**Product:** self-driving parcel locker robot, 20 a year

**Who and why**
- We run parcel services and build our own field equipment. Customers miss home deliveries. We want a pickup point that drives along footpaths, waits at stops and opens a compartment for a code.

**Parcels**
- Thirteen compartments, 70 kg of parcels in all.
- The smallest takes 90 x 450 x 380 mm; three take boxes 400 mm high on that base.
- Compartment floors between 0.45 and 1.5 m above ground.
- A shut door resists a 1 kN pull and stays locked without power; staff can still open it with a key.

**Driving**
- 1.5 m/s; ramps of 1 in 12; starts from rest over a 30 mm dropped kerb, laden.
- Turns round on a 2 m path.
- Emergency stop to IEC 60204-1, within 1 m on level paving.
- Eight-hour shift per charge, two hours of it moving.
- Can be pushed by hand when dead.

**Limits**
- 1.85 m long, 1.05 m wide and 1.85 m high over everything; 300 kg empty.
- 48 V, for our 20 A depot chargers; 800 W of rated drive power.
- Outdoors all year in rain, snow and road salt; IP54 for parcels, battery and electronics.

**Service**
- Our technicians change a drive wheel on site with hand tools, without taking its drive apart.

**Cost**
- Middle of the market: it must earn its keep, but downtime costs more than a good component.

**Making it**
- Our workshop machines, welds, cuts and forms metal, and assembles electrics. Regular suppliers cast, mould, forge, print, extrude, coat and make circuit boards.

**Design reasoning**

**What the brief asks of the machine**

I allow 230 kg empty and 70 kg of parcels, and size the running gear for 330 kg, which leaves 30 kg for growth. Rolling drag at 2 percent is 330 x 9.81 x 0.02 = 65 N. A 1 in 12 ramp adds 269 N. The hard cases are the kerb from rest, an emergency stop, and a person leaning on an open door.

**1. Two banks of lockers, back to back**

A useful opening is 530 mm wide. With latch space and hinge, a column takes about 620 mm. Four columns on one side would be 2.5 m long, over the limit. Two columns on each side of a central spine make a box 1,280 mm long and leave 440 mm of depth.

- Rows of 165, 315 and 505 mm fill three columns. The fourth holds the code terminal, a flat locker of 145 mm, two small ones and a medium one.
- That gives one flat, five small, four medium and three large lockers.
- Hinges sit at the outer ends, so the latches and their cables share one 124 mm duct in the middle.

**2. Drive at the middle, casters at the corners**

Four fixed driven wheels at the same corners would resist a turn on a lever of 475 mm and drive it on 355 mm, so the tyres would scrub badly. Two driven wheels at mid-length turn the robot about its centre, in a circle of about 1.65 m.

With a rigid frame, front casters on a 30 mm kerb would lift the middle by 15 mm and the drive wheels would lose the ground. So each drive wheel shares a rocker with the front caster on its side. The pivot is 235 mm ahead of the drive axle, and 7 degrees each way gives 28 mm at the wheel.

**3. Springs to buy grip**

This geometry alone puts 34 percent of the weight on the drive wheels: 475/710 x 240/475. A coil spring over each axle adds 5.5 N/mm x (190 - 124) mm = 363 N, and brings the share to about half. The price is less load on the casters, so the body pitches more under hard braking.

**4. Wheel drive**

- The ramp needs (269 + 65) N x 0.215 m / 2 = 36 N m per wheel. A 400 W motor through 40:1 gives 1.27 x 40 x 0.9 = 45.7 N m, taken as 45, at 67 rpm for 1.5 m/s.
- I estimate 72 N m to take the front casters over the kerb. Motor peak and gearbox rating are both 110 N m.
- At that peak the 6 mm key presses its slot with 110 N m / 10 mm / (25 x 2.5 mm²) = 176 MPa, about half the yield of S355.
- No weight rests on the gearbox. A 6007 bearing inboard and a self-aligning flange unit outboard carry the axle, each with roughly 400 N standing.
- The outboard unit sits on a removable strap, so the wheel comes off sideways.

**5. Rocker and frame**

Each rocker is a welded fork of two 8 mm S355 plates on a pivot tube with polymer bushes. One 25 mm axle in 42CrMo4 runs right across. Its standing load is about 840 N on each side. As the spring presses at the inner plate, that load acts about 156 mm outside the boss: 131 N m / 1,534 mm³ = 85 MPa.

The frame is mostly S235: folded 3 mm chassis sides under 40 x 40 x 2 tubes. A raised tyre reaches 458 mm and the cross tubes start at 457 mm, so the middle two stand 95 mm either side of the axle.

**6. Locker body**

I choose 5052 aluminium, mostly 2 mm. The same sheet in steel would weigh 2.9 times as much, high above the wheels. Moulded panels would need tools that 20 robots a year can't repay.

Doors are folded pans with welded liners, on 6 mm stainless rods. A friction check stops each door. A push of 100 N at the door's edge becomes about 650 N in the check, which is rated 1.5 kN. Bought gear-motor latches stay locked without power. Thirteen cable pulls behind the keyed terminal door open them by hand.

**7. Stopping, and moving a dead robot**

Motors make the emergency stop at 70 N m per wheel: (651 + 65) N / 330 kg = 2.2 m/s², or 0.52 m from full speed. A safety relay drops power and brakes 1.5 s after the button. The spring brakes are of 1.6 N m: 1.6 x 40 / 0.9 = 71 N m per wheel brakes like the motors and still holds the ramp's 29 N m. With brakes of 3.2 N m, a front-loaded body might nod by about 11 degrees if power failed at speed. A keyed handle lifts both spring brakes through Bowden cables.

**8. Supply, sensing and cables that move**

- The pack holds 48 V x 40 Ah = 1.92 kWh. Electronics at about 150 W for eight hours, plus two hours of level driving at 140 W, need 1.5 kWh.
- A scanner at each end and 14 ultrasonic sensors look round.
- Battery and electronics sit in separate gasketed boxes. The battery slides out of its box rearward; the electronics box slides out forward as a whole.
- Motor cables cross to each rocker in a free loop of about 320 mm, clamped at the motor, so plugs see no movement. Brake release sheaths run in free bows.

**How the pieces are made**

- **Sheet:** laser cut and folded. Tabs, slots and pilot holes locate the locker panels, so welding needs little fixturing.
- **Frame bars and tubes:** sawn and drilled. Pivot bosses are reamed in line after welding.
- **Rockers:** laser-cut plates, welded in a jig; bush seats are ground afterwards.
- **Wheel axles, hubs and housings:** turned; bearing journals are ground after the hub flange is welded on.
- **Camera hood and antenna housing:** printed in PA12.
- **Bought:** motors, gearboxes, wheels, caster brackets, latches, door checks, sensors and electrics.

**Assembly and service**

1. Weld, ream and coat the frame.
2. Slide the rockers onto the through axle; fit springs, wheels, straps and rear casters.
3. Clamp the cable loops from above.
4. Fit battery, electronics and belly pan, then the deck.
5. Bolt the locker box down with eight M10 screws.
6. Hang the doors by feeding each rod down its column.
7. Fit skirts, test the stop circuit, and fit both noses, each on four screws and one plug.

To change a drive wheel, jack up the robot, remove the skirt, loosen the outer bearing's set screw, and remove collar, strap and four wheel bolts.

**Check against the brief**

- Thirteen compartments: met.
- Parcel sizes: met. Under the door check the flat locker clears 102 mm for 90 and the large ones 463 mm for 400, on a base of 530 x 430 mm for 450 x 380.
- Floor heights: met, 502 to 1,357 mm within 450 to 1,500.
- Payload 70 kg: included in the sums for the running gear; shelves to be tested.
- 1 kN on a door: to be tested. At the door's free edge that pull puts 1 kN x 608/584 = 1.04 kN on the latch, too much for one rated at 1 kN, so I choose one rated at 1.5 kN.
- Locked without power, key access: met.
- Driving itself along footpaths: missed. An attendant must go along until a safety-rated scanner watches the way at each end.
- 1.5 m/s and 1 in 12: met on bare paving by calculation, 36 of 45 N m. The drive tyres need a grip of about 334 N / 1,620 N = 0.21, and packed snow gives about 0.2, so a snowy ramp needs tyres with more grip and is to be tested.
- 30 mm kerb from rest: forward, to be tested; a start with the drive wheels against it takes about 100 N m and a grip of 0.59. All parcels in front put some 170 N more on these wheels and add 9 N m, which leaves no margin: motor and controller need a higher peak, for which the gearbox allows 175 N m. In reverse I estimate 93 N m and a grip of 0.59, so dry paving only. In reverse with all parcels at the rear it is missed: about 134 N m against 110. The robot then needs a run-up. The control must therefore take every kerb nose first, and the buyer should say whether that will do, and a run-up in rain, where a grip of 0.59 is in doubt. If not, reversing needs more torque and more load on the drive wheels, and a start in rain needs larger drive wheels or tyres with more grip. Going forward, the rear casters climb last, but they trail 120 mm further from the drive wheels. With all parcels at the rear, moments about the pivot put about 920 N on the pair, and the kerb's edge lies 75 mm ahead of and 80 mm below their axles: 920 N x 75/80 x 0.215 m / 2 = 93 N m, or 98 N m with drag. That is too near 110 to go untested.
- Turning on 2 m: met, 1.65 m.
- Emergency stop: 0.6 m with reaction time, to be tested; the circuit is laid out as stop category 1.
- Eight-hour shift: 1.5 of 1.92 kWh, to be tested in winter; the battery heater's draw must still be added.
- Pushed by hand: to be tested; cable friction takes part of the handle's pull.
- Size: met, 1,643 x 934 x 1,667 mm over lamps, knobs and beacon, for 1,850 x 1,050 x 1,850.
- Mass: 230 kg estimated, to be weighed.
- 48 V, 20 A charging, 800 W: met, by a 48 V pack, a 20 A socket and 2 x 400 W.
- IP54: to be tested.
- Road salt: not shown. The steel's coating and the insulation of stainless screws in aluminium must be specified, then tested in salt spray.
- Wheel change: met; hub, axle, gearbox and motor stay in place.
- Cost: not costed; a priced parts list is still needed.

Two weak spots remain. The bumpers are rigid and no scanner is safety-rated, so an attendant must go along. A safety-rated scanner must join the one at each end, on a safety relay that resets itself once the way is clear. It must see well beyond the 0.9 m of a stop down the ramp, where (651 + 65 - 269) N / 330 kg leaves 1.35 m/s². Room for these scanners, their free view past the nose and their wiring are still to be worked out; the model that follows has neither them nor their relay. If power fails at speed, the brakes drop at once. Whether the body still nods with all parcels in front is to be worked out from its centre of gravity, then tested; if it does, the torque of motor stop and brakes must come down.

The release waits for the scanners, for the tests of kerb, brakes and latch, and for all else left open above.

design.py (build123d, millimetres) builds the pieces and their assembly, and ends with product, the parts list, where each made piece names the folder of its shop programs. Its other words: bodies: what moves as one, the first standing still; joins: how the copies of a body hold; joints: a tree, each at 0 in the pose drawn; stops: copies that meet at the end of a range; loops: pins that close a linkage; couples: gears, screws, belts and cables; rolls: how it runs on the floor; springs: their two ends; cables: drawn only; order: each copy with the way it comes from, and how far; show: about six seconds of the product at work; along: threaded on before the wire is fixed; carries: the load of its use; yearly: how many are made in a year; spec: the ratings, loads, sizes and flows of such a product; drives: what moves each axis; tools: tool points with their payload. Part 1 of 5:

FILE: design.py
"""Autonomous parcel locker robot: thirteen lockers on a six-wheeled rocker base. The front is -x, its left side -y."""

import math

from build123d import *


# Sheet and tube
SHEET, PLATE, LINER, WEB_T, ARM_T, STRAP_T = 2, 3, 1.5, 1.5, 8, 6
TUBE, TUBE_WALL, TUBE_R = 40, 2, 4
RELIEF, TAB_PLAY = 1, 0.3
CLEAR = {3: 3.4, 4: 4.5, 5: 5.5, 6: 6.6, 8: 9, 10: 11, 12: 12.5}
CLINCH_HOLE, FRAME_NUT_HOLE, STANDOFF_HOLE, PANEL_HOLE = 5.4, 6.4, {3: 4.2, 4: 7.1, 5: 7.1}, 22.3
RIVET_NUT = {6: (9, 14, 13, 1.5)}  # body, length, flange, its thickness
SIDES = (-1, 1)

# Body shell
HALF_W, DECK_Z, SKIRT_Z = 455, 500, 130
NOSE, BOW_R, BOW_ANGLE, CORNER_R = 820, 350, 17, 80
SLOT_X, SLOT_LOW, SLOT_HIGH, FLARE_X = 505, 382, 437, 695  # the shell is parted at the end of the slot
FLARE = {-1: 16, 1: 12}
ARCH_X, ARCH_Z, ARCH_R = 478, 155, 189
SKIRT_SCREWS_X = (-410, -252, 0, 252, 410)
STAY_D, STAY_Z, STAY_X, STAY_Y = 16, 152, 262, 120
LAMP_L, LAMP_W, LAMP_H, LAMP_PITCH, LAMP_Y, LAMP_Z, MARKER_Z = 226, 20, 10, 206, 310, 249, 432
LAMP_LEDS, LED_PITCH = 12, 15
SONAR_D, SONAR_DEPTH, SONAR_PITCH = 18, 22, 36
SKIRT_SONAR, SIDE_SONAR, CORNER_SONAR, NOSE_SONAR_Z = (203, 372), (600, 363), (365, 338), 312
CORNER_HOLE_ANGLE, FASCIA_HOLE_Z, BUMPER_HOLE_Z = 24, 471, 365
CLIP_X, CLIP_Y = 730, 98
SLOT_WALL_X, SLOT_WALL_Y, SLOT_WALL_GAP = 660, 190, 1.5
ISOLATOR_X, CHARGE_X, RESET_X, HANDLE_X = 336, 392, 442, 272  # behind a window in the right skirt
DEVICES_X = (ISOLATOR_X, CHARGE_X, RESET_X, HANDLE_X)
SERVICE_X, SERVICE_Y, SERVICE_Z, SERVICE_WINDOW = 350, 447.5, 408, (226, 62)
SERVICE_L, SERVICE_DROP, SERVICE_FLANGE = 240, 42, 56
LIDAR_X, LIDAR_Z, LIDAR_D, LIDAR_H = 748, 345, 103, 72
LIDAR_THREAD, LIDAR_PINS, PIN_SEAT = 6.35, 88.9, 3.97  # 1/4-20 UNC, and two pins 3.5 in apart
LIDAR_LEAD = (LIDAR_D / 2 + 18, 9)  # its fixed lead leaves sideways under the bumper lid
BRACKET_W, BRACKET_DROP, BRACKET_PITCH = 102, 40, 50

# Frame
RAIL_Z = DECK_Z - PLATE - TUBE / 2
RAIL_Y = HALF_W - SHEET - RIVET_NUT[6][3] - TUBE / 2
CROSS_X = (-560, -95, 95, 560)  # the drive tyres rise between the middle two
RAIL_L, CROSS_L, BEAM_L = 2 * CROSS_X[-1] + TUBE, 2 * RAIL_Y - TUBE, 810
BOX_BOLT_Y, DOWEL_Y, DOWEL_D, DOWEL_SEAT = 300, 100, 8, 7.97
BOX_BOLT_PLAY, DOWEL_SLOT = 3, 6
DECK_BOSS_D, DECK_BOSS_HOLE, DECK_BOSS_L, DECK_BOSS_BORE, BOX_WASHER = 18, 18.25, TUBE + 4, 16, (10.5, 28, 4)  # washer DIN 6340
DECK_STRIP = TUBE + 8  # what is left of the deck over a middle cross member
DECK_WINDOW, DUCT_WINDOW = ((CROSS_X[2] + DECK_STRIP / 2, 536), (15, 408)), (2 * CROSS_X[2] - DECK_STRIP, 810)
DIAPHRAGM_X, DIAPHRAGM_WINDOWS = CROSS_X[1] + TUBE / 2 - TUBE_R - RELIEF, ((230, 140), (200, 80))
LOOM_Z, LOOM_WAY, LOOM_WAY_Y, BREAKOUT_Y = 408, (70, 50), 67, 132
GUSSET_FOOT, GUSSET_HEAD = (190, 270), (395, 447, 18)
TUB_X, TUB_Y, TUB_Z, TUB_FLANGE, TUB_NOTCH_Z = 685, 175, 110, 32, 326
POST_W, POST_L, POST_Z, POST_PITCH = 30, 220, 240, 180
BULKHEAD_X, BULKHEAD_Y, POST_Y = TUB_X + PLATE, TUB_Y + POST_W, TUB_Y + POST_W / 2
BELLY_SCREWS = [(x, s * (TUB_Y - 21)) for x in (-620, -60, 60, 620) for s in SIDES]
LID_SCREWS = [(BULKHEAD_X - 21, s * 160) for s in SIDES]
NOSE_PLUG_Z, NOSE_DOWEL_D, NOSE_DOWEL_SEAT, NOSE_DOWEL_HOLE, NOSE_NUT_HOLE = 165, 6, 5.97, 6.2, 10.5
GROMMET_HOLE = 12
BEARER_W, BEARER_T, BEARER_HOLE_Y = 30, 6, 145
BEARER_L = 2 * (TUB_Y - PLATE)
FLOOR_WAY = (0, 120)

# Running gear
WHEEL_R, WHEEL_W, WHEEL_Y, RIM_R = 215, 110, 320, 101.5  # 4.80/4.00-8
SIDEWALL_RIBS = ((130, 45.5), (176, 55))  # radius, height from the middle plane
WHEEL_PCD, WHEEL_PILOT, DISC_T = 100, 60, 4  # trailer hub 4 x 100
WHEEL_PITCH, WHEEL_CONE = 1.5, math.tan(math.radians(30))  # wheel bolts M12 x 1.5 with a 60 degree cone
PIVOT_X, PIVOT_Z, PIVOT_D, ROCK = -235, 160, 25, 7
PIVOT_L, PIVOT_PLAY, PIVOT_CHAMFER = 2 * (HALF_W - SHEET), 0.06, 2
INNER_Y, OUTER_Y = 232, 420  # outer faces of the rocker's fork
PIVOT_TUBE_D, PIVOT_TUBE_BORE, PIVOT_TUBE_Y = 36, 27, (INNER_Y - 6, OUTER_Y + STRAP_T + 1)
BUSH_D, BUSH_PRESS, BUSH_L, BUSH_FLANGE, END_PLAY = 28, 0.06, 21, 1.5, 0.3  # the end play is set at the collar
BOSS_D, BOSS_SPIGOT, BOSS_L, BOSS_SCREW = 38, 33, 64, 16
BOSS_Y = PIVOT_TUBE_Y[0] - BUSH_FLANGE - END_PLAY - BOSS_L
BUFFER_R, BUFFER_ANGLE, BUFFER_D, BUFFER_BORE, STOP_PIN_D, STOP_PIN_L = 170, 42, 32, 19, 20, 496
STOP_PIN_CHAMFER = 1  # leads the buffers on
SPRING_Y, SPRING_Z, SPRING_D, SPRING_WIRE, SPRING_COILS, SPRING_FREE, SPRING_L = 220, 290, 60, 5, 7, 190, 124
SPRING_SEAT_D, SPRING_SEAT_T, SPRING_SPIGOT, BRIDGE_W, BRIDGE_T, BRIDGE_Z = 64, 6, 8, 30, 15, 488
PRELOAD_D, PRELOAD_NUT_H = 16, 8
BRIDGE_L = CROSS_X[2] - CROSS_X[1] - TUBE
CASTER_X, CASTER_Y, CASTER_H, CASTER_R, CASTER_W, TRAIL = 475, 355, 270, 110, 65, 60
CASTER_HOLES, PAD_L = (105, 80), 150  # top plate 135 x 110
PAD_W = 2 * (OUTER_Y - ARM_T - CASTER_Y)
FORK_HALF, CASTER_HUB = 42, 25
CASTER_SPACER = (13, 16, 2 * CASTER_HUB - 20)
CASTERS = {"front left": (-1, -1, 25), "front right": (-1, 1, -90), "rear left": (1, -1, -40), "rear right": (1, 1, 0)}

# Wheel drive
RATIO, GEARBOX_L, GEARBOX_FLANGE, GEARBOX_PCD, SPIGOT_D, MOTOR_PCD = 40, 78, 10, 100, 80, 90
MOTOR_L, BRAKE_L, ENCODER_L, MOTOR_D, MOTOR_FLANGE = 75, 30, 25, 80, 8
SHAFT_D, KEY_W, KEYWAY_TO, KEYWAY_L = 20, 6, 12.8, 36  # DIN 6885
BEARING = (35, 62, 14)  # 6007
JOURNAL_D, BEARING_SEAT = BEARING[0] + 0.01, BEARING[1] - 0.02  # k5, N7
SEAL_D, SEAT_D, HOUSING_D, HOUSING_FLANGE, HOUSING_L, BEARING_AT = 42, 76, 120, 12, 40, 13
SHAFT_GROOVE, BORE_GROOVE = (33, 1.6), (65, 2.15)  # DIN 471 35 and DIN 472 62
FLANGE_PITCH, FLANGE_EAR, FLANGE_SCREW, SLIP_D = 130, 16, 39, BEARING[0] - 0.04  # two-bolt flange unit 207
AXLE_END = 5
AXLE_Y = INNER_Y + BEARING_AT - AXLE_END
AXLE_L = OUTER_Y - 2 - AXLE_Y
JOURNAL_L, HUB_D, HUB_T, HUB_L, HUB_SEAT = BEARING[2] + AXLE_END, 130, 14, 34, 42
HUB_HOLE, HUB_HOLE_PCD = 24, 94
HUB_SINK = 14  # clears the cones of the wheel bolts
LEVER_Y, LEVER_Z, LEVER_L, LEVER_SWING, HANDLE_TRAVEL = 46, 10, 62, 15, 16  # hand release of the brakes
HUB_AT = WHEEL_Y - HUB_T - AXLE_Y
GEARBOX_Y = INNER_Y - HOUSING_FLANGE
MOTOR_Y = GEARBOX_Y - GEARBOX_L

# Service loops between frame and rockers
CLAMP_SCREW, CLAMP_STANDOFF, CLAMP_TILT = (30, 68), 25, 35  # behind and above the motor's axis; the cables leave rearward and up
CLAMP_D, CLAMP_W, CLAMP_WALL, CLAMP_REACH, CLAMP_TAIL = 13, 12, 2.5, 19, 1.5  # DIN 3016-1
BUNDLE = {"power": (2.5, -30), "brake": (4.5, 214), "encoder": (4, 150)}  # in the clamp: off its middle, angle up from outboard
LEAD_CRESTS = {"power": [], "brake": [(-4, 70, 288)], "encoder": [(-10, 74, 292)]}  # on the way from the clamp to each socket
LOOP_CREST, LOOP_R, LOOP_LEAN = (65, 420), 50, 20
BOW_LEADS = (70, 45)  # the left and the right sheath run on so far past the edge clip before they turn
ELBOW_R, ELBOW_NECK, ELBOW_CUP, ELBOW_ANGLES, BOWDEN_D, BOWDEN_WIRE, BOWDEN_PITCH = 20, 4, 10, (45, 135), 4, 1.5, 5
SHEATH_POST, EDGE_CLIP_W, EDGE_CLIP_RISE = (8, 14), 10, 6

# Turned pieces: steps (diameter, up to z) outside and inside, from z = 0
BOSS_STEPS = ([(BOSS_SPIGOT, TUB_Y - BOSS_Y), (BOSS_D, BOSS_L)], [(PIVOT_D, BOSS_L)])
PIVOT_TUBE_L = PIVOT_TUBE_Y[1] - PIVOT_TUBE_Y[0]
PIVOT_TUBE_STEPS = ([(PIVOT_TUBE_D, PIVOT_TUBE_L)], [(BUSH_D, BUSH_L), (PIVOT_TUBE_BORE, PIVOT_TUBE_L - BUSH_L), (BUSH_D, PIVOT_TUBE_L)])
AXLE_STEPS = (
    [(JOURNAL_D, JOURNAL_L), (SEAL_D, HUB_AT - 12), (48, HUB_AT), (HUB_SEAT, HUB_AT + HUB_L + 8), (SLIP_D, AXLE_L)],
    [(SHAFT_D, KEYWAY_L), (27, AXLE_L)],
)
HUB_STEPS = ([(HUB_D, HUB_T), (WHEEL_PILOT - 0.2, HUB_L)], [(HUB_SEAT + 0.1, HUB_L)])
HOUSING_STEPS = (
    [(HOUSING_D, HOUSING_FLANGE), (SEAT_D - 0.06, HOUSING_FLANGE + HOUSING_L)],
    [(SPIGOT_D, 5), (56, HOUSING_FLANGE + BEARING_AT), (BEARING_SEAT, HOUSING_FLANGE + HOUSING_L)],
)
SPRING_SEAT_L = SPRING_SEAT_T + SPRING_SPIGOT
SPRING_SEAT_STEPS = ([(SPRING_SEAT_D, SPRING_SEAT_T), (SPRING_D - 2 * SPRING_WIRE - 1, SPRING_SEAT_L)], [(PRELOAD_D + 0.2, SPRING_SEAT_L)])
BORE_GROOVE_AT = HOUSING_FLANGE + BEARING_AT + BEARING[2]
LEAD_IN = 0.6

# Battery and electronics
BATTERY, BATTERY_X, BATTERY_Z, BEARER_PITCH = (470, 250, 135), 320, 135, 210
BAY_W, BAY_H, BAY_FOOT = BATTERY[1] + 2, BATTERY[2] + 2, BEARER_HOLE_Y + 12
PAD_D, PAD_FREE, PAD_SQUEEZE, COVER_STANDOFF = 40, 50, 3, 8
COVER_X = BATTERY[0] / 2 + PAD_FREE - PAD_SQUEEZE
BAY_X = (-BATTERY[0] / 2, COVER_X - COVER_STANDOFF)
COVER_SCREW_OUT, COVER_RIM, COVER_GASKET, GLAND_D = 13, 20.5, 7, 16
POLES = {"plus": (50, 30), "minus": (-70, 30), "charge": (100, 30), "data": (-105, 30)}  # from the middle of the cover
COVER_PADS = [(s * 95, -30) for s in SIDES]
RELIEF_VALVE, RELIEF_D, GAS_SLOTS, GAS_SLOT = (-10, 10), 40, (612, 626, 664), (6, 100)
EBOX, EBOX_X, EBOX_Z, MOUNTS, MOUNT_H = (420, 300, 150), -345, 205, (380, 266), 20
VENT, VENT_FACE, VENT_Y, VENT_Z = 68, 80, 95, 52
EBOX_MOUTH = (EBOX[0] - 4 * SHEET, EBOX[1] - 4 * SHEET)
ENTRY_Z, SOCKET_DEPTH, PLUG_L, LOOM_OUT = 329, 16, 40, 78
SHELLS = {22: (26, 30, 27), 16: (19, 23, 20)}  # thread of a socket: plug, flange, flats of its nut
PORT_PITCH, PORT_ROW, BREAKOUT_D, BREAKOUT_L, BRANCH_PITCH = 48, 44, 34, 26, 10
PORTS = {  # on the front of the box: column from the left, row from the top, thread, cable
    "Left drive": (0, 0, 22, 11), "Minus": (1, 0, 16, 7), "Rear nose": (2, 0, 16, 7), "Plus": (3, 0, 16, 7),
    "Locker": (4, 0, 16, 9), "Right drive": (5, 0, 22, 11),
    "Front nose": (0, 1, 16, 7), "Resistor": (1, 1, 16, 6), "Pack data": (2, 1, 16, 4), "Skirts": (3, 1, 16, 6),
    "Stop circuit": (3, 2, 16, 5),
}
SONAR_PLUG, SONAR_PLUG_X = (9.5, 30), 4
STANDOFF_H, EAR_T = 10, 1.6
DIN_Y, DIN_L, DIN_H, MODULE_H = 85, 384, 7.5, 70  # EN 60715, 35 x 7.5
MODULES = {  # place along the rail, width
    "Ethernet switch": (-159, 30), "Branch fuses": (-131, 24), "Converter 12 V": (-97, 40), "Converter 24 V": (-58, 32),
    "Safety relay": (-28, 22), "Brake relay": (-6, 16), "Fuse block": (32, 54), "Precharge relay": (156, 18), "Brake chopper": (178, 22),
}
CONTACTOR_X, CONTACTOR_W = (82, 125), 40
RESISTOR, RESISTOR_X, RESISTOR_Z, RESISTOR_PITCH = (180, 60, 30), 230, 280, 200
BOARD_W, BOARD_INSET, CHANNEL_PITCH, LOCK_CHANNELS, LAMP_CHANNELS = 90, 5, 15, 14, 4
LOCK_BOARD_L, LAMP_BOARD_L, PLUG_ROW = 250, 110, 37
UNITS = {  # length, width, height
    "Computer": (130, 110, 58), "Motor controller": (100, 110, 36), "Inertial unit": (36, 30, 16),
    "Router": (100, 80, 32), "Locker controller": (96, 66, 30),
}

# Locker box
HALF_L, ROOF_Z, STILE = 640, 1560, 18.5
BOX_H, BOX_MID = ROOF_Z - DECK_Z, (ROOF_Z + DECK_Z) / 2
DOORS_TOP, DOOR_T, DOOR_GAP, ROW_GAP = 1505, 14, 3, 5
ROW = {"Flat": 145, "Small": 165, "Medium": 315, "Large": 505, "Terminal": 195}
USUAL_ROWS = ("Small", "Medium", "Large")
SERVICE_ROWS = ("Small", "Terminal", "Flat", "Small", "Medium")  # right side
COLUMNS = [(1, 1, USUAL_ROWS), (-1, 1, SERVICE_ROWS), (-1, -1, USUAL_ROWS), (1, -1, USUAL_ROWS)]  # end, side, rows
DOORS_BOTTOM = DOORS_TOP - sum(ROW[kind] for kind in USUAL_ROWS)
DOOR_W = HALF_L - STILE - DOOR_GAP - DOOR_GAP / 2
HINGE_INSET, ROD_D, ROD_HOLE, DOOR_BUSH_D, DOOR_BUSH_FLANGE = 8.5, 6, 6.3, 7, 0.5
ROD_CAP, ROD_CHAMFER, ROD_THREAD, ROD_DRILL, KEEPER_Z = 4, 1.2, 8, 11, ROOF_Z - 21
ROD_L = KEEPER_Z - 2.5 - DECK_Z - SHEET
HINGE_X, HINGE_Y = HALF_L - STILE - DOOR_GAP - HINGE_INSET, HALF_W - HINGE_INSET
LUG_TOP = ROW_GAP / 2 - DOOR_BUSH_FLANGE  # each door stands on a lug and has 1 of play under the next
GASKET, GASKET_H, GASKET_SQUEEZE, GASKET_INSET, LIP = 8, 9, 3, 3, 15
SHELF_RISE = LIP + SHEET  # above the door gap, so that both gaskets land on the flat of the lip
HEAD_LIP, SILL_LIP, STRIP_GAP = LIP - 1, LIP + 1, 2
FRAME_Y = HALF_W - DOOR_T - GASKET_H + GASKET_SQUEEZE
DUCT_X, OPENING, DIVIDER_FLANGE = 62, 530, 23
JAMB_X = DUCT_X + OPENING
GASKET_X = DOOR_GAP / 2 + GASKET_INSET + GASKET  # the gasket runs round the striker too
STRIP_SCREWS = [(s * 49.5, 570 + 100 * k) for s in SIDES for k in range(10)]
STRIKER_X, STRIKER_RIVETS, STRIKER_WIRE, STRIKER_LOOP, STRIKER_PLATE = 26, 44, 4, (22, 29), ((-20, 25), 100)
LATCH_L, LATCH_SCREWS, LATCH_MOUTH, HOOK_PIVOT, RELEASE = 85, [(0, -34), (0, 34)], (9, 32), 46, 18
DOOR_SWING, OPEN_DOOR, OPEN_ANGLE = 103, 12, 82
# Door checks: their two pins from the hinge rod, along the door and into the box
CHECK_ON_DOOR, CHECK_ON_FRAME = (-120, 17.5), (-200, 27)
CHECK_W, CHECK_T, CHECK_PIN, CHECK_DROP, FOOT_PITCH, FOOT_DROP, CHECK_BRACKET = 16, 2.5, 8, 18, 32, 13, (70, 18)
TERMINAL_CUT, TERMINAL_SCREWS, TERMINAL_DEPTH = (230, 130), (250, 150), 28
LOCK_X, LOCK_D, LOCK_FLATS, CAM_L, SWITCH_RISE = 29, 19, 16, 26, 55  # cam lock M19 in a double-D hole
SWITCH_L, SWITCH_GAP = 40, 1.5
PULL_HOLE, PULL_Y, PULL_Z, PULL_PITCH = 8, 200, 1190, 36
TAB_L, SPINE_TABS, DIVIDER_TABS = 30, (-440, -150, 150, 440), (80, 220)
LUG_NECK, LUG_TAIL = 28, 100
PILOT_D, PILOT_PITCH, PILOT_DROP = 3.3, 300, 20
DRAIN_D, DRAINS, WEEP_D, WEEP = 6, (960, 160), 8, (626, 444)
DISPLAY = ((-115, 40), 95, (7, 9))
SERVICE_WAY_Y, SERVICE_WAY_Z, SERVICE_WAY = 95, 1245, (110, 150)
SPINE_WAY, ROOF_WAY, ROOF_WAY_Y, ROOF_WAY_Z = (64, 150), (70, 20), -70, 1525
SPINE_WINDOW, SPINE_WINDOW_Z = (90, 500), 850  # inside the cable duct

# Fittings on roof and front wall
STOP_Z, STOP_BOX, STOP_TRAVEL = 1207, (72, 80, 68), 4
STOP_BASE, STOP_Y, STOP_PITCH, STOP_PANEL = 26, 22, 56, (54, 26)
CONDUIT = (13, 16, HALF_L - SHEET - DUCT_X + 8)  # to the second stop button, on the rear wall
BREATHER = (-40, 1531)
BEACON, BEACON_PITCH = (-512, -228), 56
ANTENNAS = ROD_ANTENNA, FLAT_ANTENNA, PUCK_ANTENNA = (-308, -228), (-277, -30), (-218, -228)
CAMERA_X, CAMERA_SCREWS, HOOD_SCREWS, CAMERA_WAY = -540, [(25, -14), (25, 14)], [(178, -14), (178, 14)], (110, -14)
GNSS, GNSS_SIZE, GNSS_PITCH = (0, -345), (120, 170, 30), 110
PARCEL = (340, 260, 150)

X, Y, Z = Vector(1, 0, 0), Vector(0, 1, 0), Vector(0, 0, 1)
CUT = Mode.SUBTRACT


# Places


def facing(origin, z_dir, x_dir=None):
    return Plane(origin=origin, x_dir=x_dir, z_dir=z_dir).location


def grid(dx, dy):
    return [(a * dx / 2, b * dy / 2) for a in SIDES for b in SIDES]


def pair(dx, dy=0):
    return [(s * dx / 2, s * dy / 2) for s in SIDES]


def polar(r, angle, about=(0, 0)):
    return (about[0] + r * math.cos(math.radians(angle)), about[1] + r * math.sin(math.radians(angle)))


def bolt_circle(d, start=0, about=(0, 0)):
    return [polar(d / 2, start + 90 * k, about) for k in range(4)]


def on_bow(y, z):
    """On the outside of the bowed end at +x, looking out, with x level."""
    angle = math.copysign(min(math.degrees(math.asin(min(abs(y) / BOW_R, 1))), BOW_ANGLE), y)
    x0, y0 = polar(BOW_R, angle, (NOSE - BOW_R, 0))
    return facing((x0 - (y - y0) * math.tan(math.radians(angle)), y, z), (*polar(1, angle), 0), (*polar(1, angle + 90), 0))


def corner_centre():
    corner_y, tangent = HALF_W - CORNER_R, polar(BOW_R - CORNER_R, BOW_ANGLE, (NOSE - BOW_R, 0))
    return (tangent[0] - (corner_y - tangent[1]) * math.tan(math.radians(BOW_ANGLE)), corner_y)


def on_corners(z):
    (x, y), (u, v) = polar(CORNER_R, CORNER_HOLE_ANGLE, corner_centre()), polar(1, CORNER_HOLE_ANGLE)
    return [facing((x, s * y, z), (u, s * v, 0)) for s in SIDES]


def on_side(side, x, z):
    return facing((x, side * HALF_W, z), Y * side, X)


def in_column(end, side, x, y, z):
    """In a column of doors: +x toward its hinge, +y into the box."""
    return facing((end * x, side * y, z), Z * (-end * side), X * end)


def ear_holes(name):
    length, width, _ = UNITS[name]
    return grid(length + 12, width - 16) if width > 90 else pair(length + 12)


def board_holes(length):
    return grid(length - 2 * BOARD_INSET, BOARD_W - 2 * BOARD_INSET) + (pair(0, BOARD_W - 2 * BOARD_INSET) if length > 150 else [])


def channel_x(k, count):
    step = k - (count - 1) / 2
    return step * CHANNEL_PITCH + math.copysign(5, step)


def inlet_x(length):
    """Supply terminal and bus plug of a board."""
    return (-length / 2 + 19, length / 2 - 20)


BAYS = [
    (kind, end, side, DOORS_TOP - sum(ROW[r] for r in rows[:k]) - ROW[kind] / 2)
    for end, side, rows in COLUMNS for k, kind in enumerate(rows)
]
DOORS = [bay for bay in BAYS if bay[0] != "Terminal"]
LEAVES = DOORS + [bay for bay in BAYS if bay[0] == "Terminal"]
SHELVES = [(end, side, z - ROW[kind] / 2) for kind, end, side, z in BAYS if z - ROW[kind] / 2 > DOORS_BOTTOM]
TERMINAL_Z = next(z for kind, _, _, z in BAYS if kind == "Terminal")
BUMPER_SONARS = [
    on_side(-1, *SIDE_SONAR), on_bow(
        -CORNER_SONAR[0], CORNER_SONAR[1]
    ), on_bow(0, NOSE_SONAR_Z), on_bow(*CORNER_SONAR), on_side(1, *SIDE_SONAR),
]
BUMPER_LAMPS = [on_bow(s * LAMP_Y, LAMP_Z) * Rot(0, 0, 90) for s in SIDES]
CLIPS = [Pos(FLARE_X, s * CLIP_Y, SLOT_LOW) * Rot(0, FLARE[-1], 0) * Pos(CLIP_X - FLARE_X, 0) for s in SIDES]
BOX_BOLTS = [(x, s * BOX_BOLT_Y) for x in CROSS_X for s in SIDES]
DOWELS = [(x, DOWEL_Y) for x in (CROSS_X[0], CROSS_X[-1])]
HINGES = grid(2 * HINGE_X, 2 * HINGE_Y)
WEEPS = grid(2 * WEEP[0], 2 * WEEP[1])
WHEEL_BOLTS = bolt_circle(WHEEL_PCD, 45)
ARM_AXLE = (-PIVOT_X, WHEEL_R - PIVOT_Z)
ARM_BOLTS = bolt_circle(GEARBOX_PCD, about=ARM_AXLE)
STRAP_BOLTS = [(-30, 85), (-6, 52)]
FLANGE_BOLTS = [(ARM_AXLE[0], ARM_AXLE[1] + s * FLANGE_PITCH / 2) for s in SIDES]
RESISTOR_AT = facing((RESISTOR_X, -TUB_Y, RESISTOR_Z), -Y, X)
PULL_AT = [facing((-DUCT_X, PULL_Y + PULL_PITCH * (k % 4), PULL_Z + PULL_PITCH * (k // 4)), -X, Y) for k in range(len(DOORS))]
BUFFER = polar(BUFFER_R, BUFFER_ANGLE, (PIVOT_X, PIVOT_Z))
SKIRT_STAY_L = HALF_W - SHEET - TUB_Y
BUMPER_STAY_L = (on_bow(STAY_Y, 0).position.X - BULKHEAD_X) / math.cos(math.radians(BOW_ANGLE)) - SHEET
STAY_THREAD, STAY_DRILL, PIVOT_THREAD, PIVOT_DRILL = 18, 23, 22, 28


# Features, added to the part that is being built


def block(x, y, z, r=0, mode=Mode.ADD):
    """A box over three spans (a single size is centred), its upright edges rounded by r."""
    (x0, x1), (y0, y1), (z0, z1) = (sorted(v) if isinstance(v, tuple) else (-v / 2, v / 2) for v in (x, y, z))
    with BuildSketch(Plane.XY.offset(z0), mode=Mode.PRIVATE) as plan:
        with Locations(((x0 + x1) / 2, (y0 + y1) / 2)):
            RectangleRounded(x1 - x0, y1 - y0, r) if r else Rectangle(x1 - x0, y1 - y0)
    extrude(plan.sketch, z1 - z0, mode=mode)


def boss(d, z0, z1, at=((0, 0),), mode=Mode.ADD):
    """Cylinders from z0 to z1 at points or places."""
    with Locations(*[(p if isinstance(p, Location) else Pos(*p)) * Pos(0, 0, (z0 + z1) / 2) for p in at]):
        Cylinder(d / 2, abs(z1 - z0), mode=mode)


def bore(d, z0, z1, at=((0, 0),)):
    boss(d, z0, z1, at, CUT)


def pierce(d, at):
    bore(d, -ARM_T - 1, ARM_T + 1, at)


def slot(d, length, place):
    """A long hole along the x of its place; length is between centres."""
    with BuildSketch(Plane(place), mode=Mode.PRIVATE) as hole:
        SlotCenterToCenter(length, d)
    extrude(hole.sketch, ARM_T + 1, both=True, mode=CUT)


def double_d(d, flats, z0, z1, at=(0, 0), mode=Mode.ADD):
    with BuildSketch(Plane.XY.offset(z0), mode=Mode.PRIVATE) as plan:
        with Locations(at):
            Circle(d / 2)
            Rectangle(flats, d + 2, mode=Mode.INTERSECT)
    extrude(plan.sketch, z1 - z0, mode=mode)


def dowel_holes():
    """A hole for the front dowel and a slot for the rear one."""
    pierce(DOWEL_D + 0.5, DOWELS[:1])
    slot(DOWEL_D + 0.5, DOWEL_SLOT, Pos(*DOWELS[1]))


def hexagon(flats, z0, z1, mode=Mode.ADD):
    with BuildSketch(Plane.XY.offset(z0), mode=Mode.PRIVATE) as plan:
        RegularPolygon(flats / 2, 6, major_radius=False)
    extrude(plan.sketch, z1 - z0, mode=mode)


def outline(corners, plane=Plane.XY):
    """A polygon through (u, v) or (u, v, corner radius)."""
    if sum(a[0] * b[1] - b[0] * a[1] for a, b in zip(corners, [*corners[1:], corners[0]])) < 0:
        corners = corners[::-1]
    with BuildSketch(plane, mode=Mode.PRIVATE) as shape:
        Polygon(*[c[:2] for c in corners], align=None)
        for u, v, r in (c for c in corners if len(c) == 3):
            fillet(shape.vertices().sort_by_distance((u, v, 0))[0], r)
    return shape.sketch


def folded(points, t, plane):
    """Section of a sheet that lies to the left of the points, bent at an inside radius of one thickness."""
    ways = [(Vector(b) - Vector(a)).normalized() for a, b in zip(points, points[1:])]
    face, back = [], []
    for p, before, after in zip(points, [ways[0], *ways], [*ways, ways[-1]]):
        q = Vector(p) + Z.cross(before + after) * (t / (1 + before.dot(after)))
        turn = before.cross(after).Z
        radii = ((), ()) if abs(turn) < 1e-6 else ((2 * t,), (t,)) if turn > 0 else ((t,), (2 * t,))
        face.append((*p, *radii[0]))
        back.append((q.X, q.Y, *radii[1]))
    return outline(face + back[::-1], plane)


def pan(length, width, height, t=SHEET):
    """Four flanges folded up from z = 0, with closed corners over a relief."""
    notch = 2 * t + RELIEF
    for across, along, plane in ((length, width, Plane.XZ), (width, length, Plane.YZ)):
        section = folded([(-across / 2, height), (-across / 2, 0), (across / 2, 0), (across / 2, height)], t, plane)
        extrude(section, along / 2 - notch, both=True)
    for s in SIDES:
        block(length - 1, (s * width / 2, s * (width / 2 - t)), (notch, height))
        block((s * length / 2, s * (length / 2 - t)), width - 2 * t - 1, (notch, height))


def stepped(steps, outside):
    """Points (radius, z) along turned steps, with a lead-in on each edge that stands out."""
    way, points, z0 = 1 if outside else -1, [], 0
    for k, (d, z1) in enumerate(steps):
        r = d / 2
        first = k == 0 or way * (d - steps[k - 1][0]) > 4
        last = k == len(steps) - 1 or (outside and d - steps[k + 1][0] > 4)
        points += [(r - way * LEAD_IN, z0), (r, z0 + LEAD_IN)] if first else [(r, z0)]
        points += [(r, z1 - LEAD_IN), (r - way * LEAD_IN, z1)] if last else [(r, z1)]
        z0 = z1
    return points


def spin(corners, mode=Mode.ADD):
    revolve(outline(corners, Plane.XZ), Axis.Z, mode=mode)


def turned(steps):
    spin(stepped(steps[0], True) + stepped(steps[1], False)[::-1])


def groove(d0, d1, z0, z1):
    spin([(d0 / 2, z0), (d1 / 2, z0), (d1 / 2, z1), (d0 / 2, z1)], CUT)


def both_ways(half):
    """Corners mirrored about v = 0."""
    return half + [(c[0], -c[1], *c[2:]) for c in half[::-1]]


def square_tube(length):
    """Along y, about the origin."""
    with BuildSketch(Plane.XZ, mode=Mode.PRIVATE) as section:
        RectangleRounded(TUBE, TUBE, TUBE_R)
        RectangleRounded(TUBE - 2 * TUBE_WALL, TUBE - 2 * TUBE_WALL, TUBE_R - TUBE_WALL, mode=CUT)
    extrude(section.sketch, length / 2, both=True)


# Body shell


def body_plan(inset=0):
    """The base seen from above: straight sides, round corners and bowed ends."""
    bow_end, centre = polar(BOW_R - inset, BOW_ANGLE, (NOSE - BOW_R, 0)), corner_centre()
    corner = [polar(CORNER_R - inset, a, centre) for a in (BOW_ANGLE, 60, 90)]
    with BuildSketch(mode=Mode.PRIVATE) as plan:
        with BuildLine():
            for end in SIDES:
                ThreePointArc((end * bow_end[0], -bow_end[1]), (end * (NOSE - inset), 0), (end * bow_end[0], bow_end[1]))
                Line((-centre[0], end * (HALF_W - inset)), (centre[0], end * (HALF_W - inset)))
                for side in SIDES:
                    Line(*[(end * x, side * y) for x, y in (bow_end, corner[0])])
                    ThreePointArc(*[(end * x, side * y) for x, y in corner])
        make_face()
    return plan.sketch


def wrap(view):
    """A sheet rolled round the end of the base, trimmed square to its side view."""
    walls = extrude(body_plan(), DECK_Z + 10, dir=Z, mode=Mode.PRIVATE).faces().filter_by(Plane.XY, reverse=True)
    window = extrude(view, HALF_W + 10, both=True, mode=Mode.PRIVATE).solid()
    for wall in walls:
        for face in kept.faces() if (kept := wall & window) else ():
            add(Solid.thicken(face, -SHEET))


def slot_edge(z, way):
    """Side view of an edge of the scanner slot, which flares toward the nose."""
    reach = NOSE + 10 - FLARE_X
    return [(SLOT_X, z), (FLARE_X, z), (FLARE_X + reach, z + way * reach * math.tan(math.radians(FLARE[way])))]


def sonar_holes(places):
    pierce(SONAR_D + 0.5, places)
    pierce(CLEAR[3], [p * Pos(*q) for p in places for q in pair(SONAR_PITCH)])


def lamp_holes(places):
    pierce(8, places)
    pierce(CLINCH_HOLE, [p * Pos(*q) for p in places for q in pair(LAMP_PITCH)])


def arch(end):
    with BuildSketch(Plane.XZ, mode=Mode.PRIVATE) as view:
        with Locations((end * ARCH_X, 0)):
            SlotCenterToCenter(2 * ARCH_Z, 2 * ARCH_R, rotation=90)
    return view.sketch


def make_bumper():
    with BuildPart() as part:
        wrap(outline([*slot_edge(SLOT_LOW, -1), (NOSE + 10, SKIRT_Z), (SLOT_X, SKIRT_Z)], Plane.XZ) - arch(1))
        sonar_holes(BUMPER_SONARS)
        lamp_holes(BUMPER_LAMPS)
        pierce(7, on_corners(BUMPER_HOLE_Z))
        pierce(CLEAR[6], [on_bow(s * STAY_Y, STAY_Z) for s in SIDES])
    return part.part


def make_bumper_lid():
    with BuildPart() as part:
        sheet = extrude(folded(slot_edge(SLOT_LOW, -1)[::-1], SHEET, Plane.XZ), HALF_W, both=True, mode=Mode.PRIVATE)
        with BuildSketch(mode=Mode.PRIVATE) as plan:
            add(body_plan(SHEET + 0.02))
            Rectangle(2 * (BULKHEAD_X - TUB_FLANGE - 10), 2 * TUB_Y + 16, mode=CUT)
            with Locations((LIDAR_X, 0)):
                Circle(LIDAR_D / 2 + 7, mode=CUT)
        window = extrude(plan.sketch, DECK_Z, dir=Z, mode=Mode.PRIVATE).solid()
        for top in sheet.faces().filter_by(lambda f: f.normal_at().Z > 0.5):
            for face in (top & window).faces():
                add(Solid.thicken(face, -SHEET))
        pierce(CLEAR[5], [(x, y, SLOT_LOW) for x, y in LID_SCREWS] + CLIPS)
    return part.part


def make_fascia():
    with BuildPart() as part:
        wrap(outline([*slot_edge(SLOT_HIGH, 1), (NOSE + 10, DECK_Z), (SLOT_X, DECK_Z)], Plane.XZ))
        pierce(7, on_corners(FASCIA_HOLE_Z))
    return part.part


def make_deck():
    with BuildPart() as part:
        extrude(body_plan(SHEET), PLATE, dir=Z)
        pierce(10 + BOX_BOLT_PLAY, BOX_BOLTS)
        dowel_holes()
        pierce(WEEP_D + 2, WEEPS)
        block(*DUCT_WINDOW, (0, PLATE), r=30, mode=CUT)  # the plug of the locker box drops through
        (x0, x1), (y0, y1) = DECK_WINDOW
        for end, side in grid(2, 2):  # under the locker floor
            block((end * x0, end * x1), (side * y0, side * y1), (0, PLATE), r=30, mode=CUT)
    return part.part


def skirt(side):
    with BuildPart() as part:
        block(2 * SLOT_X, (side * HALF_W, side * (HALF_W - SHEET)), (SKIRT_Z, DECK_Z))
        for end in SIDES:
            extrude(arch(end), HALF_W + 1, both=True, mode=CUT)
        pierce(CLEAR[6], [on_side(side, x, RAIL_Z) for x in SKIRT_SCREWS_X] + [on_side(side, STAY_X, STAY_Z)])
        pierce(CLEAR[10], [on_side(side, PIVOT_X, PIVOT_Z)])
        sonar_holes([on_side(side, s * SKIRT_SONAR[0], SKIRT_SONAR[1]) for s in SIDES])
        lamp_holes([on_side(side, 0, MARKER_Z)])
        if side > 0:
            cable_way(SERVICE_WINDOW, on_side(side, SERVICE_X, SERVICE_Z))
    return part.part


def make_left_skirt():
    return skirt(-1)


def make_right_skirt():
    return skirt(1)


def make_belly_pan():
    with BuildPart() as part:
        block(2 * BULKHEAD_X, 2 * TUB_Y, (0, SHEET), r=8)
        pierce(CLEAR[5], BELLY_SCREWS)
        pierce(8, pair(2 * TUB_X - 80))  # drains
        pierce(16, [(EBOX_X + x, y) for x, y in grid(*MOUNTS)])  # for the screws of the electronics box
        for x in GAS_SLOTS:  # under the battery's relief valve
            slot(*GAS_SLOT, Pos(x, 0) * Rot(0, 0, 90))
    return part.part


def make_slot_wall():
    """The back of the scanner slot, from skirt to skirt. It hangs on the frame: nose and electronics box slide out under it."""
    plan = both_ways([(SLOT_X, SHEET + SLOT_WALL_GAP - HALF_W), (SLOT_WALL_X, -SLOT_WALL_Y)])
    low, high = SLOT_LOW + SLOT_WALL_GAP, DECK_Z - PLATE - SLOT_WALL_GAP
    with BuildPart() as part:
        extrude(folded(plan, WEB_T, Plane.XY.offset(low)), high - low)
        for tip, corner in (plan[:2], plan[:1:-1]):
            wing = (Vector(corner) - Vector(tip)).normalized()
            notch = (CROSS_X[-1] + TUBE / 2 + SLOT_WALL_GAP - SLOT_X) / wing.X
            with Locations(facing((*tip, RAIL_Z), Z, wing)):
                Box(2 * notch, 4 * WEB_T, TUBE, mode=CUT)
    return part.part


def make_service_bracket():
    """It hangs under the right rail, so that the skirt comes off without the devices. Its flange keeps spray off their terminals."""
    section = [(0, RAIL_Z - TUBE / 2 - SERVICE_Z), (0, -SERVICE_DROP), (-SERVICE_FLANGE, -SERVICE_DROP)]
    with BuildPart() as part:
        extrude(folded(section[::-1], SHEET, Plane.YZ), SERVICE_L / 2, both=True)
        pierce(PANEL_HOLE, [facing((x - SERVICE_X, 0, 0), Y) for x in DEVICES_X])
    return part.part


def make_lidar_bracket():
    reach = LIDAR_X - BULKHEAD_X
    with BuildPart() as part:
        extrude(folded([(reach + 38, 0), (0, 0), (0, -BRACKET_DROP - 18)], PLATE, Plane.XZ), BRACKET_W / 2, both=True)
        pierce(7, [(reach, 0)])
        pierce(PIN_SEAT, [(reach, y) for _, y in pair(0, LIDAR_PINS)])
        pierce(CLEAR[5], [facing((0, s * BRACKET_PITCH / 2, -BRACKET_DROP), X) for s in SIDES])
    return part.part


# Frame


def chassis_side(side):
    top = RAIL_Z - TUBE / 2
    edge = [
        (110, top), (110, TUB_NOTCH_Z, 20), (435, TUB_NOTCH_Z, 20), (435, 368, 10), (530, 368, 20),
        (530, top), (590, top), (590, 368, 20), (TUB_X, 368), (TUB_X, 0)
    ]
    with BuildPart() as part:
        section = [(side * (TUB_Y - TUB_FLANGE), TUB_Z), (side * TUB_Y, TUB_Z), (side * TUB_Y, top)]
        extrude(folded(section[::side], PLATE, Plane.YZ), TUB_X, both=True)
        with BuildSketch(Plane.XZ):
            add(outline(edge + [(-c[0], *c[1:]) for c in edge[::-1]]))
            with Locations((0, WHEEL_R)):
                RectangleRounded(116, 160, 20, mode=CUT)
            with Locations((CASTER_X, CASTER_H + ARM_T + TUBE / 2)):
                RectangleRounded(TUBE + 0.3, TUBE + 0.3, TUBE_R, mode=CUT)
            with Locations((PIVOT_X, PIVOT_Z)):
                Circle(BOSS_SPIGOT / 2 + 0.15, mode=CUT)
            with Locations(BUFFER):
                Circle(STOP_PIN_D / 2 + 0.15, mode=CUT)
        extrude(amount=HALF_W, both=True, mode=Mode.INTERSECT)
        pierce(FRAME_NUT_HOLE, [(x, y, TUB_Z) for x, y in BELLY_SCREWS])
        if side < 0:
            pierce(FRAME_NUT_HOLE, [RESISTOR_AT * Pos(*p) for p in pair(RESISTOR_PITCH)])
    return part.part


def make_left_chassis_side():
    return chassis_side(-1)


def make_right_chassis_side():
    return chassis_side(1)


BULKHEAD_SCREWS = [facing((BULKHEAD_X, y, POST_Z + z), X) for y, z in grid(2 * POST_Y, POST_PITCH)]
NOSE_DOWELS = [facing((TUB_X, s * POST_Y, POST_Z), X, Y) for s in SIDES]
NOSE_PLUG = facing((TUB_X, 0, NOSE_PLUG_Z), -X, Y)


def make_bulkhead_post():
    with BuildPart() as part:
        block(POST_W, POST_L, (-ARM_T, 0))
        pierce(CLEAR[8] + 1, pair(0, POST_PITCH))
        pierce(NOSE_DOWEL_SEAT, [(0, 0)])
    return part.part


def make_bulkhead():
    """With bumper and lidar it is a nose, which comes off whole: four screws from the wheel arches, two dowels, one plug."""
    top = SLOT_LOW - SHEET
    with BuildPart() as part:
        extrude(folded([(BULKHEAD_X, TUB_Z), (BULKHEAD_X, top), (BULKHEAD_X - TUB_FLANGE, top)], PLATE, Plane.XZ), BULKHEAD_Y, both=True)
        pierce(NOSE_NUT_HOLE, BULKHEAD_SCREWS)
        pierce(NOSE_DOWEL_HOLE, NOSE_DOWELS[:1])
        slot(NOSE_DOWEL_HOLE, DOWEL_SLOT, NOSE_DOWELS[1])
        pierce(FRAME_NUT_HOLE, [(x, y, top) for x, y in LID_SCREWS])
        pierce(FRAME_NUT_HOLE, [facing((BULKHEAD_X, s * BRACKET_PITCH / 2, LIDAR_Z - BRACKET_DROP), X) for s in SIDES])
        pierce(PANEL_HOLE, [NOSE_PLUG])
    return part.part


def make_side_rail():
    with BuildPart() as part:
        square_tube(RAIL_L)
        pierce(RIVET_NUT[6][0], [(0, y, TUBE / 2) for y in SKIRT_SCREWS_X])
    return part.part


def make_cross_member():
    with BuildPart() as part:
        square_tube(CROSS_L)
        bore(DECK_BOSS_HOLE, -TUBE, TUBE, pair(0, 2 * BOX_BOLT_Y))
        bore(DOWEL_SEAT, -TUBE, TUBE, [(0, DOWEL_Y)])
    return part.part


def make_deck_boss():
    """Welded through a cross member and dressed flush on top. Its thread starts deep, so that the bolt has length to stretch."""
    with BuildPart() as part:
        boss(DECK_BOSS_D, -DECK_BOSS_L, 0)
        bore(10, -DECK_BOSS_L, 0)
        bore(CLEAR[10], -DECK_BOSS_BORE, 0)
    return part.part


def on_diaphragm(y, z):
    return facing((DIAPHRAGM_X, y, z), X, Y)


LOOM_WAYS = [on_diaphragm(s * LOOM_WAY_Y, LOOM_Z) for s in SIDES]
BREAKOUTS = [on_diaphragm(y, LOOM_Z) for y in (-BREAKOUT_Y, BREAKOUT_Y, 0)]


def make_diaphragm():
    """It takes the side load of the locker box down between the chassis sides; its foot leads it on to the pivot tie."""
    toe = PIVOT_X + TUBE / 2
    section = [(toe, PIVOT_Z), (DIAPHRAGM_X, PIVOT_Z), (DIAPHRAGM_X, RAIL_Z - TUBE / 2)]
    with BuildPart() as part:
        extrude(folded(section, WEB_T, Plane.XZ), BEARER_L / 2, both=True)
        cable_way(DIAPHRAGM_WINDOWS[0], on_diaphragm(0, EBOX_Z + VENT_Z), 60)
        cable_way(DIAPHRAGM_WINDOWS[1], facing(((toe + DIAPHRAGM_X) / 2, 0, PIVOT_Z), Z, Y), 35)
        for place in LOOM_WAYS:
            cable_way(LOOM_WAY, place)
        pierce(PANEL_HOLE, BREAKOUTS)
        pierce(20, [(EBOX_X + x, y, PIVOT_Z) for x, y in grid(*MOUNTS)])
    return part.part


def make_pivot_tie():
    """Round the axle from boss to boss, it takes the moment of the overhung rockers off the chassis sides."""
    with BuildPart() as part:
        square_tube(BEARER_L)
    return part.part


def make_gusset():
    """It ties the rear of the upper frame to the caster beam."""
    low, high = CASTER_H + ARM_T + TUBE, RAIL_Z - TUBE / 2
    inner, outer, depth = GUSSET_HEAD
    with BuildPart() as part:
        extrude(outline([*((y, low) for y in GUSSET_FOOT), (outer, high - depth), (outer, high), (inner, high), (GUSSET_FOOT[0], low + depth)]),
                PLATE / 2, both=True)
    return part.part


def make_spring_bridge():
    with BuildPart() as part:
        block(BRIDGE_W, BRIDGE_L, (-BRIDGE_T, 0))
        bore(PRELOAD_D, -BRIDGE_T, 0)
    return part.part


def make_caster_beam():
    with BuildPart() as part:
        square_tube(BEAM_L)
    return part.part

def make_caster_pad():
    with BuildPart() as part:
        block(PAD_L, PAD_W, (0, ARM_T), r=4)
        pierce(CLEAR[10], grid(*CASTER_HOLES))
    return part.part


def bearer(d, pitch):
    with BuildPart() as part:
        block(BEARER_W, BEARER_L, (-BEARER_T, 0))
        pierce(d, pair(0, pitch))
    return part.part


def make_bearer():
    return bearer(6, 2 * BEARER_HOLE_Y)


def make_mount_bearer():
    return bearer(CLEAR[6], MOUNTS[1])


def stay(length, mitre):
    with BuildPart() as part:
        boss(STAY_D, -length - STAY_D, 0)
        split(bisect_by=Plane((0, 0, -length), z_dir=(-math.sin(math.radians(mitre)), 0, math.cos(math.radians(mitre)))))
        bore(6, -STAY_THREAD, 0)
        bore(5, -STAY_DRILL, 0)
    return part.part


def make_skirt_stay():
    return stay(SKIRT_STAY_L, 0)


def make_bumper_stay():
    return stay(BUMPER_STAY_L, BOW_ANGLE)


def make_pivot_boss():
    with BuildPart() as part:
        turned(BOSS_STEPS)
        bore(8, 0, BOSS_D, [facing((0, 0, BOSS_L - BOSS_SCREW), X)])
    return part.part


def make_stop_pin():
    """One bar through both chassis sides stops both rockers."""
    with BuildPart() as part:
        boss(STOP_PIN_D, -STOP_PIN_L / 2, STOP_PIN_L / 2)
        chamfer(part.edges().filter_by(GeomType.CIRCLE), STOP_PIN_CHAMFER)
    return part.part


def cover_screws(width, height):
    return grid(width + 2 * COVER_SCREW_OUT, height + 2 * COVER_SCREW_OUT) + pair(0, height + 2 * COVER_SCREW_OUT)


BAY_SCREWS = grid(BEARER_PITCH, 2 * BEARER_HOLE_Y)
COVER_SCREWS = cover_screws(BAY_W, BAY_H)
EBOX_SCREWS = cover_screws(*EBOX_MOUTH) + pair(EBOX_MOUTH[0] + 2 * COVER_SCREW_OUT)
VENTS = [facing((end * EBOX[0] / 2, -end * VENT_Y, VENT_Z), X * end, Y) for end in SIDES]
PORT_AT = {
    name: facing((-EBOX[0] / 2, (column - 2.5) * PORT_PITCH, ENTRY_Z - EBOX_Z - row * PORT_ROW), -X, -Y)
    for name, (column, row, _, _) in PORTS.items()
}
SHELL_PORTS = {thread: [PORT_AT[name] for name, port in PORTS.items() if port[2] == thread] for thread in SHELLS}


def make_battery_tray():
    with BuildPart() as part:
        block(BAY_X, 2 * BAY_FOOT, (-SHEET, 0))
        pierce(CLEAR[6], BAY_SCREWS)
    return part.part


def make_battery_hood():
    half = [(BAY_W / 2, BAY_H), (BAY_W / 2, 0), (BAY_FOOT, 0)]
    with BuildPart() as part:
        extrude(folded([(-y, z) for y, z in half[::-1]] + half, SHEET, Plane.YZ.offset(BAY_X[0])), BAY_X[1] - BAY_X[0], dir=X)
        pierce(CLEAR[6], BAY_SCREWS)
    return part.part


def make_battery_end():
    with BuildPart() as part:
        block(BAY_W + 16, BAY_H + 2 * SHEET, (0, SHEET), r=SHEET)
    return part.part


def cover_plate(screw_hole, mouth=(BAY_W, BAY_H), screws=COVER_SCREWS, t=PLATE):
    block(mouth[0] + 2 * COVER_RIM, mouth[1] + 2 * COVER_RIM, (0, t), r=COVER_RIM - COVER_SCREW_OUT)
    pierce(screw_hole, screws)


def make_battery_frame():
    with BuildPart() as part:
        cover_plate(STANDOFF_HOLE[5])
        block(BAY_W, BAY_H, (0, PLATE), r=SHEET, mode=CUT)
    return part.part


def make_battery_cover():
    """It seats on standoffs, which set the squeeze of its gasket; its two pads hold the battery home."""
    with BuildPart() as part:
        cover_plate(CLEAR[5])
        pierce(GLAND_D + 0.3, list(POLES.values()))
        pierce(CLEAR[8], COVER_PADS)
        pierce(RELIEF_D + 0.3, [RELIEF_VALVE])
    return part.part


def make_electronics_box():
    """Floor and sides; its two ends and its rim are welded on all round."""
    length, width, height = EBOX
    with BuildPart() as part:
        section = folded([(-width / 2, height), (-width / 2, 0), (width / 2, 0), (width / 2, height)], SHEET, Plane.YZ)
        extrude(section, length / 2 - SHEET, both=True)
        pierce(CLEAR[6], grid(*MOUNTS))
        pierce(STANDOFF_HOLE[3], EBOX_POSTS)
        pierce(CLINCH_HOLE, DIN_SCREWS)
    return part.part


def electronics_end(end):
    length, width, height = EBOX
    with BuildPart() as part:
        wall = [(-width / 2, height), (-width / 2, 0, 2 * SHEET), (width / 2, 0, 2 * SHEET), (width / 2, height)]
        extrude(outline(wall, Plane.YZ.offset(end * (length - SHEET) / 2)), SHEET / 2, both=True)
        with Locations(VENTS[SIDES.index(end)]):
            Box(VENT, VENT, 4 * SHEET, mode=CUT)
        if end < 0:
            for thread, places in SHELL_PORTS.items():
                pierce(thread + 0.3, places)
    return part.part


def make_electronics_front():
    return electronics_end(-1)


def make_electronics_back():
    return electronics_end(1)


def make_electronics_rim():
    with BuildPart() as part:
        cover_plate(STANDOFF_HOLE[5], EBOX_MOUTH, EBOX_SCREWS)
        block(*EBOX_MOUTH, (0, PLATE), r=SHEET, mode=CUT)
    return part.part


def make_electronics_lid():
    """It seats on standoffs, which set the squeeze of its gasket."""
    with BuildPart() as part:
        cover_plate(CLEAR[5], EBOX_MOUTH, EBOX_SCREWS, SHEET)
    return part.part


EBOX_UNITS = {"Computer": Pos(-125, -70), "Motor controller": Pos(128, -70), "Inertial unit": Pos(5, 12)}
EBOX_BOARD = Pos(8, -75) * Rot(0, 0, 90)
EBOX_POSTS = [
    p * Pos(*h) for name, p in EBOX_UNITS.items() for h in ear_holes(name)
] + [EBOX_BOARD * Pos(*h) for h in board_holes(LAMP_BOARD_L)]
DIN_SCREWS = [(s * (DIN_L / 2 - 10), DIN_Y) for s in SIDES]


def board(length):
    with BuildPart() as part:
        block(length, BOARD_W, (0, EAR_T))
        pierce(3.2, board_holes(length))
    return part.part


def make_lock_board():
    return board(LOCK_BOARD_L)


def make_lamp_board():
    return board(LAMP_BOARD_L)


# Rocker and wheel drive; the arms are drawn about the pivot


def make_pivot_axle():
    with BuildPart() as part:
        boss(PIVOT_D - PIVOT_PLAY, 0, PIVOT_L)
        chamfer(part.edges().filter_by(GeomType.CIRCLE), PIVOT_CHAMFER)
        ends = [facing((0, 0, 0), -Z), facing((0, 0, PIVOT_L), Z)]
        bore(10, -PIVOT_THREAD, 0, ends)
        bore(8.5, -PIVOT_DRILL, 0, ends)
    return part.part


def arm_neck(reach):
    """The front of an arm, from its top edge round the tip, which stands so far ahead of the caster's swivel."""
    tip, under = -CASTER_X - reach - PIVOT_X, CASTER_H - PIVOT_Z
    return [(-115, under + 52, 110), (tip, under + 52, 6), (tip, under, 4), (-125, under, 70), (-42, 48, 40)]


def make_rocker_arm():
    """It ends outside the drive tyre, so that the wheel passes it."""
    with BuildPart() as part:
        extrude(outline([*arm_neck(PAD_L / 2), (-30, -32, 25), (40, -32), (40, 70)]), ARM_T)
        pierce(2 * WHEEL_R + 2, [ARM_AXLE])
        pierce(PIVOT_TUBE_D + 0.3, [(0, 0)])
        pierce(CLEAR[10], STRAP_BOLTS)
    return part.part


def make_hub_strap():
    """The rear of the outer arm, on the end of the pivot tube. With collar and two bolts off, it slides away and frees the wheel."""
    with BuildPart() as part:
        extrude(outline([(-30, -28, 22), (28, -60, 30), (285, -35, 40), (285, 146, 40), (-52, 104, 18)]), STRAP_T)
        extrude(outline([(40, -30, 18), (190, -16, 18), (190, 106, 18), (40, 88, 18)]), STRAP_T, mode=CUT)
        pierce(PIVOT_TUBE_D + 0.3, [(0, 0)])
        pierce(CLEAR[10], STRAP_BOLTS)
        pierce(14, FLANGE_BOLTS)
    return part.part


def make_inner_arm():
    sweep_angle = ROCK - math.degrees(1 / BUFFER_R)
    shelf = SPRING_Z - SPRING_SEAT_T - PIVOT_Z
    rear = [(-30, -32, 28), (300, -10, 55), (300, shelf, 28), (186, shelf, 20), (100, 186, 35), (15, 85, 40)]
    with BuildPart() as part:
        extrude(outline([*arm_neck(16), *rear]), ARM_T)
        extrude(outline([(45, -2, 14), (165, 6, 14), (165, 62, 14), (75, 82, 14)]), ARM_T, mode=CUT)
        pierce(PIVOT_TUBE_D + 0.3, [(0, 0)])
        pierce(SEAT_D, [ARM_AXLE])
        pierce(8, ARM_BOLTS)
        with BuildSketch():
            with BuildLine(mode=Mode.PRIVATE):
                travel = CenterArc((0, 0), BUFFER_R, BUFFER_ANGLE - sweep_angle, 2 * sweep_angle)
            SlotArc(travel, BUFFER_D + 2)
        extrude(amount=ARM_T, both=True, mode=CUT)
    return part.part
